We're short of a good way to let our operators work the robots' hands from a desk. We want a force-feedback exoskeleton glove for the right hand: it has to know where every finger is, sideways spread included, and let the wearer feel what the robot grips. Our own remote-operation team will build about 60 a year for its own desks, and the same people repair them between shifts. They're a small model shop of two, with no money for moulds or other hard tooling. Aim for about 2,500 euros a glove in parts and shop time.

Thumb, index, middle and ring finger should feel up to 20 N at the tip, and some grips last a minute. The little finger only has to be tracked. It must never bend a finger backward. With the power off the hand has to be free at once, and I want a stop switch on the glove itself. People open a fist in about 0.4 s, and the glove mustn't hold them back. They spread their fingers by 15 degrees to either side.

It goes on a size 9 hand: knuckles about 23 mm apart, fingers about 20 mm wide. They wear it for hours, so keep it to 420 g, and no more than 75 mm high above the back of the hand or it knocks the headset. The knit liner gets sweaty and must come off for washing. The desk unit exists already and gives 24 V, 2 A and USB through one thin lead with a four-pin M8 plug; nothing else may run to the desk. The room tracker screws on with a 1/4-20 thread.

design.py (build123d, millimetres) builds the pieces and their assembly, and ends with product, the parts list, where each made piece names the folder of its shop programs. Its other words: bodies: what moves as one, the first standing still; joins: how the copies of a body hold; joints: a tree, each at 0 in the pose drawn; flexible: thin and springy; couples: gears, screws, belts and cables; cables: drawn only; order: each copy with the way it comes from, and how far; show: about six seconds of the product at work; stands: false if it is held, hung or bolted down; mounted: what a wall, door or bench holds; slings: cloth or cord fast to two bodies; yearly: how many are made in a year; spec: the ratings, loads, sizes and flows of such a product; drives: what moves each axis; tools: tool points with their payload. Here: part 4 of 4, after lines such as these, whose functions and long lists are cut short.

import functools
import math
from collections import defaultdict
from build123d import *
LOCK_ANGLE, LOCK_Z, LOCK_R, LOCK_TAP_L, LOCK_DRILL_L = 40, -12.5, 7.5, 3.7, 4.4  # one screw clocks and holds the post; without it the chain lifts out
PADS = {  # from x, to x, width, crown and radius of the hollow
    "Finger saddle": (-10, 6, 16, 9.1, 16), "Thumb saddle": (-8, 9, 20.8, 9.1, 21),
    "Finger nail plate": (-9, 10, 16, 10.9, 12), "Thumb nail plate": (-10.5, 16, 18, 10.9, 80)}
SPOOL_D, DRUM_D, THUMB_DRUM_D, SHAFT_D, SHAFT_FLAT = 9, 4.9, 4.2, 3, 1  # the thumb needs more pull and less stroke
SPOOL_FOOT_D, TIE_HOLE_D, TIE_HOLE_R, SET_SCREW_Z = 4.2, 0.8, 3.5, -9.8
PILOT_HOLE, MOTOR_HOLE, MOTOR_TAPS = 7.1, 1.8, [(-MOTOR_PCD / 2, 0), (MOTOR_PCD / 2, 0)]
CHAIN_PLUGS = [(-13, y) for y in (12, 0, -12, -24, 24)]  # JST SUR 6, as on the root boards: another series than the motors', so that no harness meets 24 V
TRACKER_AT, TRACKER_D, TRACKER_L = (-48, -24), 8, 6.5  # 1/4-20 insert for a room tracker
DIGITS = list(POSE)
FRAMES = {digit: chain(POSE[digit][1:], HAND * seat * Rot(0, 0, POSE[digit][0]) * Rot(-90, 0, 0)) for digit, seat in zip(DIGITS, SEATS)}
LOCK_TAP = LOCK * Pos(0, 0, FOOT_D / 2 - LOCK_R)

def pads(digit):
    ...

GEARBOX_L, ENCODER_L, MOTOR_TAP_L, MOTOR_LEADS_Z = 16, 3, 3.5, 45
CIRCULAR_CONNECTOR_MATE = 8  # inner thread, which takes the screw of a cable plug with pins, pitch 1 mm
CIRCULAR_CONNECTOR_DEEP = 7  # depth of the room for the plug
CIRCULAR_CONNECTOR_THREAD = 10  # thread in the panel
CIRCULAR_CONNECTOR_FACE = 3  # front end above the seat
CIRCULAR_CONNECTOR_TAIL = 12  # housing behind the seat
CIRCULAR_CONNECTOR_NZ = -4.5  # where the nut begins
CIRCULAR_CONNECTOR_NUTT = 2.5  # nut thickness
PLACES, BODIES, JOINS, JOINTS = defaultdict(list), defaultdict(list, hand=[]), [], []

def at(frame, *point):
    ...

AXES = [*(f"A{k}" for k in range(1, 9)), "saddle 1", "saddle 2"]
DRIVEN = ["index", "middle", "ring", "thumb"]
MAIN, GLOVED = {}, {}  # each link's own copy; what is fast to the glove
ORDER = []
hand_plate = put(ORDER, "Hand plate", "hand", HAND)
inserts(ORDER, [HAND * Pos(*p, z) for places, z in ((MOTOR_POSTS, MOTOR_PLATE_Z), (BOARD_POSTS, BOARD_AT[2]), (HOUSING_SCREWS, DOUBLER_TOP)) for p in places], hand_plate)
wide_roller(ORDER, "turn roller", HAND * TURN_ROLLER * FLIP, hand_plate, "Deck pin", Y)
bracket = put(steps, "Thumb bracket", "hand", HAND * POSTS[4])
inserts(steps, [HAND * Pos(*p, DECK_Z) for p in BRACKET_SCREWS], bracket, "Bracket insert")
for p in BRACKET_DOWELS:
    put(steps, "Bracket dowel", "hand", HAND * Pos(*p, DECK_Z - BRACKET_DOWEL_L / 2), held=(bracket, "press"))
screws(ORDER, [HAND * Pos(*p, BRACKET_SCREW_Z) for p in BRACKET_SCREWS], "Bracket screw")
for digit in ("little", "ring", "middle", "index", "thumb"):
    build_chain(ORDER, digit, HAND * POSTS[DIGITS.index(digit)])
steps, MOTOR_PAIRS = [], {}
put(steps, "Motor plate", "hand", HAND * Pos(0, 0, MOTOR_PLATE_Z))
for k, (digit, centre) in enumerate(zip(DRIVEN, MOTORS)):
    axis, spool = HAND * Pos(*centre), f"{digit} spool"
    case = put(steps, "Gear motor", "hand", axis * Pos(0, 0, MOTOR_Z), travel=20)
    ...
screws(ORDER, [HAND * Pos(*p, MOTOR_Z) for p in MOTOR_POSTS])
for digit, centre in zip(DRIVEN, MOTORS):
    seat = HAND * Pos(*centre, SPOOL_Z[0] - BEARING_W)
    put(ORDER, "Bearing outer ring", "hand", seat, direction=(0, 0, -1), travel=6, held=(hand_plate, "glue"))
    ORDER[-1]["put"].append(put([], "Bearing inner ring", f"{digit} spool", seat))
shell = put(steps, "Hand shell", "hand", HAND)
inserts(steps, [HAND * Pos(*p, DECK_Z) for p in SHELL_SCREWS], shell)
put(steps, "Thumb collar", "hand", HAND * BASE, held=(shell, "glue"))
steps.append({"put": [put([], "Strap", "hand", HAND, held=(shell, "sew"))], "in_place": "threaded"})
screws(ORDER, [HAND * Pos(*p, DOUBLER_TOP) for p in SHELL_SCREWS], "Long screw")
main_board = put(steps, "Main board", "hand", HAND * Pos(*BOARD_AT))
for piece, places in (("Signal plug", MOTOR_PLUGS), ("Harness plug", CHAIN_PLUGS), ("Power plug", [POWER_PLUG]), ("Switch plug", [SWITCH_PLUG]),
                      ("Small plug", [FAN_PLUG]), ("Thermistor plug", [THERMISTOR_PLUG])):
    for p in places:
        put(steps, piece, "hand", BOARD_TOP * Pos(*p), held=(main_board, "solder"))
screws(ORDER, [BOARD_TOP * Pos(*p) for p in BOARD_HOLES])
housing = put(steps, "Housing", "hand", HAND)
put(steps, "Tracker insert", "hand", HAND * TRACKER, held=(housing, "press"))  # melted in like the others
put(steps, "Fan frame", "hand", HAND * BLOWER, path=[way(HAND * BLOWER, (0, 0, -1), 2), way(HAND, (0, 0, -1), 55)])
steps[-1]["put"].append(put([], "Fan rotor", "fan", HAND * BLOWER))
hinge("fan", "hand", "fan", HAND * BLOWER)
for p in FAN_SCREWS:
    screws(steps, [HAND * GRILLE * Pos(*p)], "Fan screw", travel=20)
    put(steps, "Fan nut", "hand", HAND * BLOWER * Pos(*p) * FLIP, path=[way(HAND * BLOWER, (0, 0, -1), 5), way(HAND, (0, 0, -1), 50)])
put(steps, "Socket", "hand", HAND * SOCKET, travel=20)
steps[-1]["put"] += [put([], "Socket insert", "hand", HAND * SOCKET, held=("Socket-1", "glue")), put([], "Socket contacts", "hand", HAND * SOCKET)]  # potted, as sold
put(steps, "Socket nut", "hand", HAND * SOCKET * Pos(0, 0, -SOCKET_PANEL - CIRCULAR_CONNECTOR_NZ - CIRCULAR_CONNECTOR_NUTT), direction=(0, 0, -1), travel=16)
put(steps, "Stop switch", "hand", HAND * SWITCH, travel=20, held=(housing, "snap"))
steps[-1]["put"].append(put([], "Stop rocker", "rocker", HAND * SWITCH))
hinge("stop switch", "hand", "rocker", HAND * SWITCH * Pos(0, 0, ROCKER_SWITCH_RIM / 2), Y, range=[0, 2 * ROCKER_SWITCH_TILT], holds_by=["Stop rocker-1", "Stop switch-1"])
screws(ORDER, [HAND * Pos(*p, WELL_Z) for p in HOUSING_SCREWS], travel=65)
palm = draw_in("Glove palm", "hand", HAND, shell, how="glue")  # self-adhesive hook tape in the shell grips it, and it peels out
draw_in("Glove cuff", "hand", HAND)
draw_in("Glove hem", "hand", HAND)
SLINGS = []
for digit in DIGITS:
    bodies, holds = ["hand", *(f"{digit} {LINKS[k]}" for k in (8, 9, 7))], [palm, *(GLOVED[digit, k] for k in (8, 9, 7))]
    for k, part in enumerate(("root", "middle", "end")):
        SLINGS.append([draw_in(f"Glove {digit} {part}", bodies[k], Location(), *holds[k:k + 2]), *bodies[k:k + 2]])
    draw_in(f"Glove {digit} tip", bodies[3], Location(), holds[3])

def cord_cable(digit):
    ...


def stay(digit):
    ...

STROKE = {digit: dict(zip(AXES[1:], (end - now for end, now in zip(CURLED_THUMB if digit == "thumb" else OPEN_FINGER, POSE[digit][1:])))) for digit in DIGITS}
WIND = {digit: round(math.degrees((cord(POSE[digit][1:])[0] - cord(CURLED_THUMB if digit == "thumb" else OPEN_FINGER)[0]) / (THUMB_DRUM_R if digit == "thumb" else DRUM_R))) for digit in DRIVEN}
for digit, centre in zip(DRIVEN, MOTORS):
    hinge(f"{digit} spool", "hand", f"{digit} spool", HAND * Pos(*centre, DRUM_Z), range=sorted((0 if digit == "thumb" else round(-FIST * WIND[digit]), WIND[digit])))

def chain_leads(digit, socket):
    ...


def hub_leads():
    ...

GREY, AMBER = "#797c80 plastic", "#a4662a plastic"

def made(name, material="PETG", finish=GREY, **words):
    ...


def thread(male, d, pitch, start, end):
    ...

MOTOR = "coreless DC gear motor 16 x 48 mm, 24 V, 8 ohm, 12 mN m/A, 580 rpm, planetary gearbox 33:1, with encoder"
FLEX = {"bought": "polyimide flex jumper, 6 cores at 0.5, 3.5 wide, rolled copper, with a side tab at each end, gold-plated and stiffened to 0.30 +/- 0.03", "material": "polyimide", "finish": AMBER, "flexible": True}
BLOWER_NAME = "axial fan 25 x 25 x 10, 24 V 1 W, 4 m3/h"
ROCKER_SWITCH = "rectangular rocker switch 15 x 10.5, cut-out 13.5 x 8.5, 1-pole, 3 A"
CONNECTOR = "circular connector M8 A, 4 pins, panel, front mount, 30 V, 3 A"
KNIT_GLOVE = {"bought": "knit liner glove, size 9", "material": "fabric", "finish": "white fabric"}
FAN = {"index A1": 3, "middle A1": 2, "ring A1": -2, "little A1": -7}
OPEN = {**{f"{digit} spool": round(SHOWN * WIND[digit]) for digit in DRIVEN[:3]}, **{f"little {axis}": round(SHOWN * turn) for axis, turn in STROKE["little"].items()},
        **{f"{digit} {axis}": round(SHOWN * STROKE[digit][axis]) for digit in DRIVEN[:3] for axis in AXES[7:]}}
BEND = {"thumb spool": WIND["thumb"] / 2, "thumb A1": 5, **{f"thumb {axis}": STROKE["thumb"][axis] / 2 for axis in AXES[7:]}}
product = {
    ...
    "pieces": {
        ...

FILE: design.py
        "Peak bearing": {"bought": "open ball bearing 684, 4 x 9 x 2.5, chrome steel, greased, C 640 N, C0 225 N", "material": "bearing steel", "finish": "steel", "grams": 0.6},
        **{name: entry for piece in ("Splay post", "Long splay post") for name, entry in made(
            piece, "aluminium 7075-T6", "aluminium", threads=[thread(False, 2, 0.4, at(LOCK_TAP), at(LOCK_TAP, 0, 0, -LOCK_TAP_L))]).items()},
        **{name: entry for piece in ("Spool", "Thumb spool") for name, entry in made(
            piece, "aluminium 6061-T6", "aluminium", threads=[thread(False, 2, 0.4, (0, -SPOOL_D / 2, SET_SCREW_Z), (0, -SHAFT_D / 2, SET_SCREW_Z))]).items()},
        **made("Motor plate", "aluminium 5052-H32", "aluminium"),
        **made("Link board", "FR4", "#a4662a plastic"),
        **made("Tip board", "FR4", "#a4662a plastic"),
        **made("Root board", "FR4", "#a4662a plastic"),
        **made("Main board", "FR4", "green plastic"),
        "Flex jumper": {**FLEX, "grams": 0.05},
        "Flex tail": {**FLEX, "grams": 0.01},
        "Flex socket": {"bought": "FPC socket, 6 pins at 0.5, for a tab of 0.3, 1 mm high, back-flip lock, contacts on both sides", "material": "lcp", "finish": "black plastic", "grams": 0.03},
        "Cable sleeve": {"bought": "silicone cable sleeve, strain relief, 1.7 x 2.8 x 6", "material": "silicone", "finish": "black rubber", "grams": 0.03},
        "Wear pin": {"bought": "ISO2338 2x6"},
        "Anchor pin": {"bought": "ISO2338 2x10"},
        "Bracket dowel": {"bought": "ISO2338 3x6"},
        "Magnet": {"bought": "MAGNET 3x1"},  # magnetised across its diameter
        "Ring magnet": {"bought": "ring magnet 6 x 3 x 2, magnetised across, neodymium", "material": "neodymium", "finish": "nickel", "grams": 0.3},
        "Shim ring": {"bought": "shim ring 4 x 8 x 0.3, stainless steel A2, DIN 988", "material": "stainless steel 304", "finish": "stainless steel", "grams": 0.09},
        "Clip": {"bought": "DIN6799 3.2", "flexible": True},
        "Vibration motor": {"bought": "coin vibration motor 7 x 2, 3 V 0.2 W", "material": "steel", "finish": "nickel", "grams": 0.5},
        "Strain gauge": {"bought": "foil strain gauge, T-rosette as a half bridge, 2 x 1 kohm, 4.5 x 3.7", "material": "polyimide", "finish": AMBER, "grams": 0.02},
        "Spacer": {"bought": "nylon spacer 2.2 x 4 x 2.5", "material": "pa66", "finish": "black plastic", "grams": 0.03},
        "Thermistor": {"bought": "PTC motor-protection thermistor, 70 C, DIN 44081, epoxy bead, with two leads", "material": "epoxy", "finish": "black plastic", "grams": 0.05},
        "Fan frame": {"bought": BLOWER_NAME, "material": "pbt, glass-filled", "finish": "black plastic", "grams": 4.6},
        "Fan rotor": {"bought": BLOWER_NAME, "material": "pbt, glass-filled, on a steel ring magnet", "finish": "dark grey plastic", "grams": 3.2},
        "Gear motor": {"bought": MOTOR, "material": "steel", "finish": "nickel", "grams": 39, "threads": [thread(False, 1.6, 0.35, (*p, 0), (*p, MOTOR_TAP_L)) for p in MOTOR_TAPS]},
        "Gear motor shaft": {"bought": MOTOR, "material": "steel", "finish": "steel", "grams": 1},
        "Bearing outer ring": {"bought": "BEARING 683"},
        "Bearing inner ring": {"bought": "BEARING 683"},
        "Motor screw": {"bought": "ISO4762 M1.6x4"},
        "Screw": {"bought": "ISO4762 M2x5"},
        "Long screw": {"bought": "ISO4762 M2x8"},
        "Bracket screw": {"bought": "ISO4762 M3x8"},
        "Fan screw": {"bought": "ISO4762 M2x16"},
        "Fan nut": {"bought": "ISO4032 M2"},
        "Bracket insert": {"bought": "INSERT M3x4"},
        "Lock screw": {"bought": "ISO10642 M2x5"},
        "Set screw": {"bought": "ISO4026 M2x3"},
        "Insert": {"bought": "INSERT M2x4"},
        "Tracker insert": {"bought": "knurled brass heat-set insert 1/4-20 x 6.5", "material": "brass", "finish": "brass", "grams": 1, "threads": [thread(False, 6.35, 1.27, (0, 0, 0), (0, 0, -TRACKER_L))]},
        "Signal plug": {"bought": "JST SH connector, 6 pins, 1 A, socket with plug", "material": "pa66", "finish": "white plastic", "grams": 0.2},
        "Power plug": {"bought": "JST XH connector, 4 pins, 3 A, socket with plug", "material": "pa66", "finish": "white plastic", "grams": 0.7},
        "Switch plug": {"bought": "JST XH connector, 2 pins, 3 A, socket with plug", "material": "pa66", "finish": "white plastic", "grams": 0.4},
        "Small plug": {"bought": "JST SH connector, 2 pins, 1 A, socket with plug", "material": "pa66", "finish": "white plastic", "grams": 0.1},
        "Thermistor plug": {"bought": "JST SH connector, 3 pins, 1 A, socket with plug", "material": "pa66", "finish": "white plastic", "grams": 0.13},
        **{piece: {"bought": f"JST SUR connector, {pins} pins, 0.5 A, socket with plug", "material": "pa66", "finish": "white plastic", "grams": 0.04}
           for piece, pins in (("Harness plug", 6), ("Gauge plug", 4), ("Vibrator plug", 2))},
        "Socket": {"bought": CONNECTOR, "material": "brass, nickel plated", "finish": "nickel", "grams": 5, "threads": [
            thread(True, CIRCULAR_CONNECTOR_THREAD, 0.75, (0, 0, -CIRCULAR_CONNECTOR_TAIL), (0, 0, 0)),
            thread(False, CIRCULAR_CONNECTOR_MATE, 1, (0, 0, CIRCULAR_CONNECTOR_FACE - CIRCULAR_CONNECTOR_DEEP), (0, 0, CIRCULAR_CONNECTOR_FACE))]},
        "Socket insert": {"bought": CONNECTOR, "material": "pa66", "finish": "black plastic", "grams": 0.7},
        "Socket contacts": {"bought": CONNECTOR, "material": "brass, gold plated", "finish": "gold", "grams": 0.6},
        "Socket nut": {"bought": CONNECTOR, "material": "brass, nickel plated", "finish": "nickel", "grams": 1, "threads": [
            thread(False, CIRCULAR_CONNECTOR_THREAD, 0.75, (0, 0, CIRCULAR_CONNECTOR_NZ), (0, 0, CIRCULAR_CONNECTOR_NZ + CIRCULAR_CONNECTOR_NUTT))]},
        "Stop switch": {"bought": ROCKER_SWITCH, "material": "pa66", "finish": "black plastic", "grams": 1.4},
        "Stop rocker": {"bought": ROCKER_SWITCH, "material": "pa66", "finish": "red plastic", "grams": 0.5},
        **{piece: KNIT_GLOVE for piece in PLACES if piece.startswith("Glove")},
        "Glove hem": {**KNIT_GLOVE, "finish": "black fabric"}},
    "bodies": dict(BODIES),
    "joins": JOINS,
    "joints": JOINTS,
    "couples": [{"follows": f"{digit} {axis}", "drive": f"{digit} spool", "ratio": round(STROKE[digit][axis] / WIND[digit], 5), "cable": True} for digit in DRIVEN for axis in AXES[1:7]],
    # 12 mN m an ampere, 33:1 at 80 %. With the fan, 0.63 A (3.2 W a motor) may last: 73 N in a finger's cord, 83 N in the thumb's, and 70 C in the winding.
    # The bridges trip at 0.77 A, the thumb's at 0.7 A, which is 88 N in a finger's cord and 92 N in the thumb's; the force loop lets the cord out before the gauges read more.
    # The controller sums each motor's I2t from its shunt: it allows the trip current for 20 s from cold and for 5 s from warm, which keeps the winding under 95 C, and then falls back to 0.63 A.
    # Should the fan fail, any one can at 70 C trips its own thermistor, and all four currents fall to what keeps the cords taut.
    # With the stay taut a finger feels 0.28 to 0.35 of the pull from a third of its stroke on, and the thumb 0.26. A fifth is lost in the wheels when the motor draws the digit back,
    # and gained when the digit presses on: 24 N or more are held. Toward a straight digit the share falls to nothing, which is meant to keep it from being bent backward but isn't enough: the fixed stops that must end each driven chain's lift are still missing.
    # The fingers' cords run at 160 mm/s, the thumb's at 140, and a standing current keeps them taut. There is no brake: without power the finger turns the gearbox back.
    "drives": [{"joint": f"{digit} spool", "by": MOTOR_PAIRS[digit], "rated": 0.2, "peak": 0.22 if digit == "thumb" else 0.24, "speed": 3400} for digit in DRIVEN],
    "tools": [{"on": MAIN[digit][7], "at": at(FRAMES[digit][7], 0, PADS[pads(digit)[7]][3]), "payload_kg": 2} for digit in DRIVEN],
    "slings": SLINGS,
    # 24 V, 2 A and USB come from the desk unit through the M8 socket and four leads to the power plug; a 3 A fuse follows, and a damper, so that the tether may be plugged in live.
    # Motor rail: 24 V, through the stop switch and its two leads to four DRV8870 bridges; their 3 A at most are chopped, and draw 0.9 A from it while they hold a grasp.
    # The motors feed this rail whenever the fingers turn them. Above 26 V a brake chopper on the main board puts that into two resistors, and a suppressor takes the spikes.
    # The controller sums the resistors' heat too, and eases the pull on moving digits beyond a mean of 2 W.
    # Fan: 24 V, 40 mA, ahead of the stop switch, by two leads and its own plug. Thermistors: the four in series, two leads and a plug to an analogue input.
    # Logic rail: 3.3 V, 0.8 A, from a step-down converter ahead of the stop switch, for the STM32G474, sensors and vibration motors.
    # Each gear motor: two leads from its bridge, and a four-core encoder cable to a timer input, all on its own plug.
    # Each chain: a six-core harness (3.3 V, ground, clock, data, vibration, force), plugged at both ends, to the root board, and on by flex jumpers in their sockets.
    # It carries eight Hall sensors on the chain's own bus, the vibration motor (a transistor with clamp diode, 60 mA; two leads and a plug on the tip board)
    # and the strain gauges (four leads and a plug to the tip board's INA333, and from there to an analogue input).
    # Plugs of one series and pin count have one pin-out: motors SH 6, chains SUR 6 at both ends, fan SH 2, thermistors SH 3, supply XH 4, stop switch XH 2.
    # Gauge rail: 2.5 V, 3 mA, from a regulator on each tip board, so that the vibration motor's drop along the flex doesn't reach the bridge.
    "cables": [*map(cord_cable, DIGITS), *map(stay, DRIVEN), *(cable for digit, socket in zip(DIGITS, CHAIN_PLUGS) for cable in chain_leads(digit, socket)), *hub_leads()],
    "order": ORDER,
    "show": [{"move": OPEN, "seconds": 1.8}, {"move": {**FAN, **BEND}, "seconds": 1.2}, {"move": dict.fromkeys({**FAN, **BEND}, 0), "seconds": 1.2},
             {"move": dict.fromkeys(OPEN, 0), "seconds": 1.8}],
    "stands": False,
    "mounted": [shell],  # the wearer's hand carries the shell, and its digits hold the chains' far ends
    "spec": {"grams": 420, "volts": 24, "watts": 48, "mates": [["Tracker insert-1", "1/4-20"]]}}
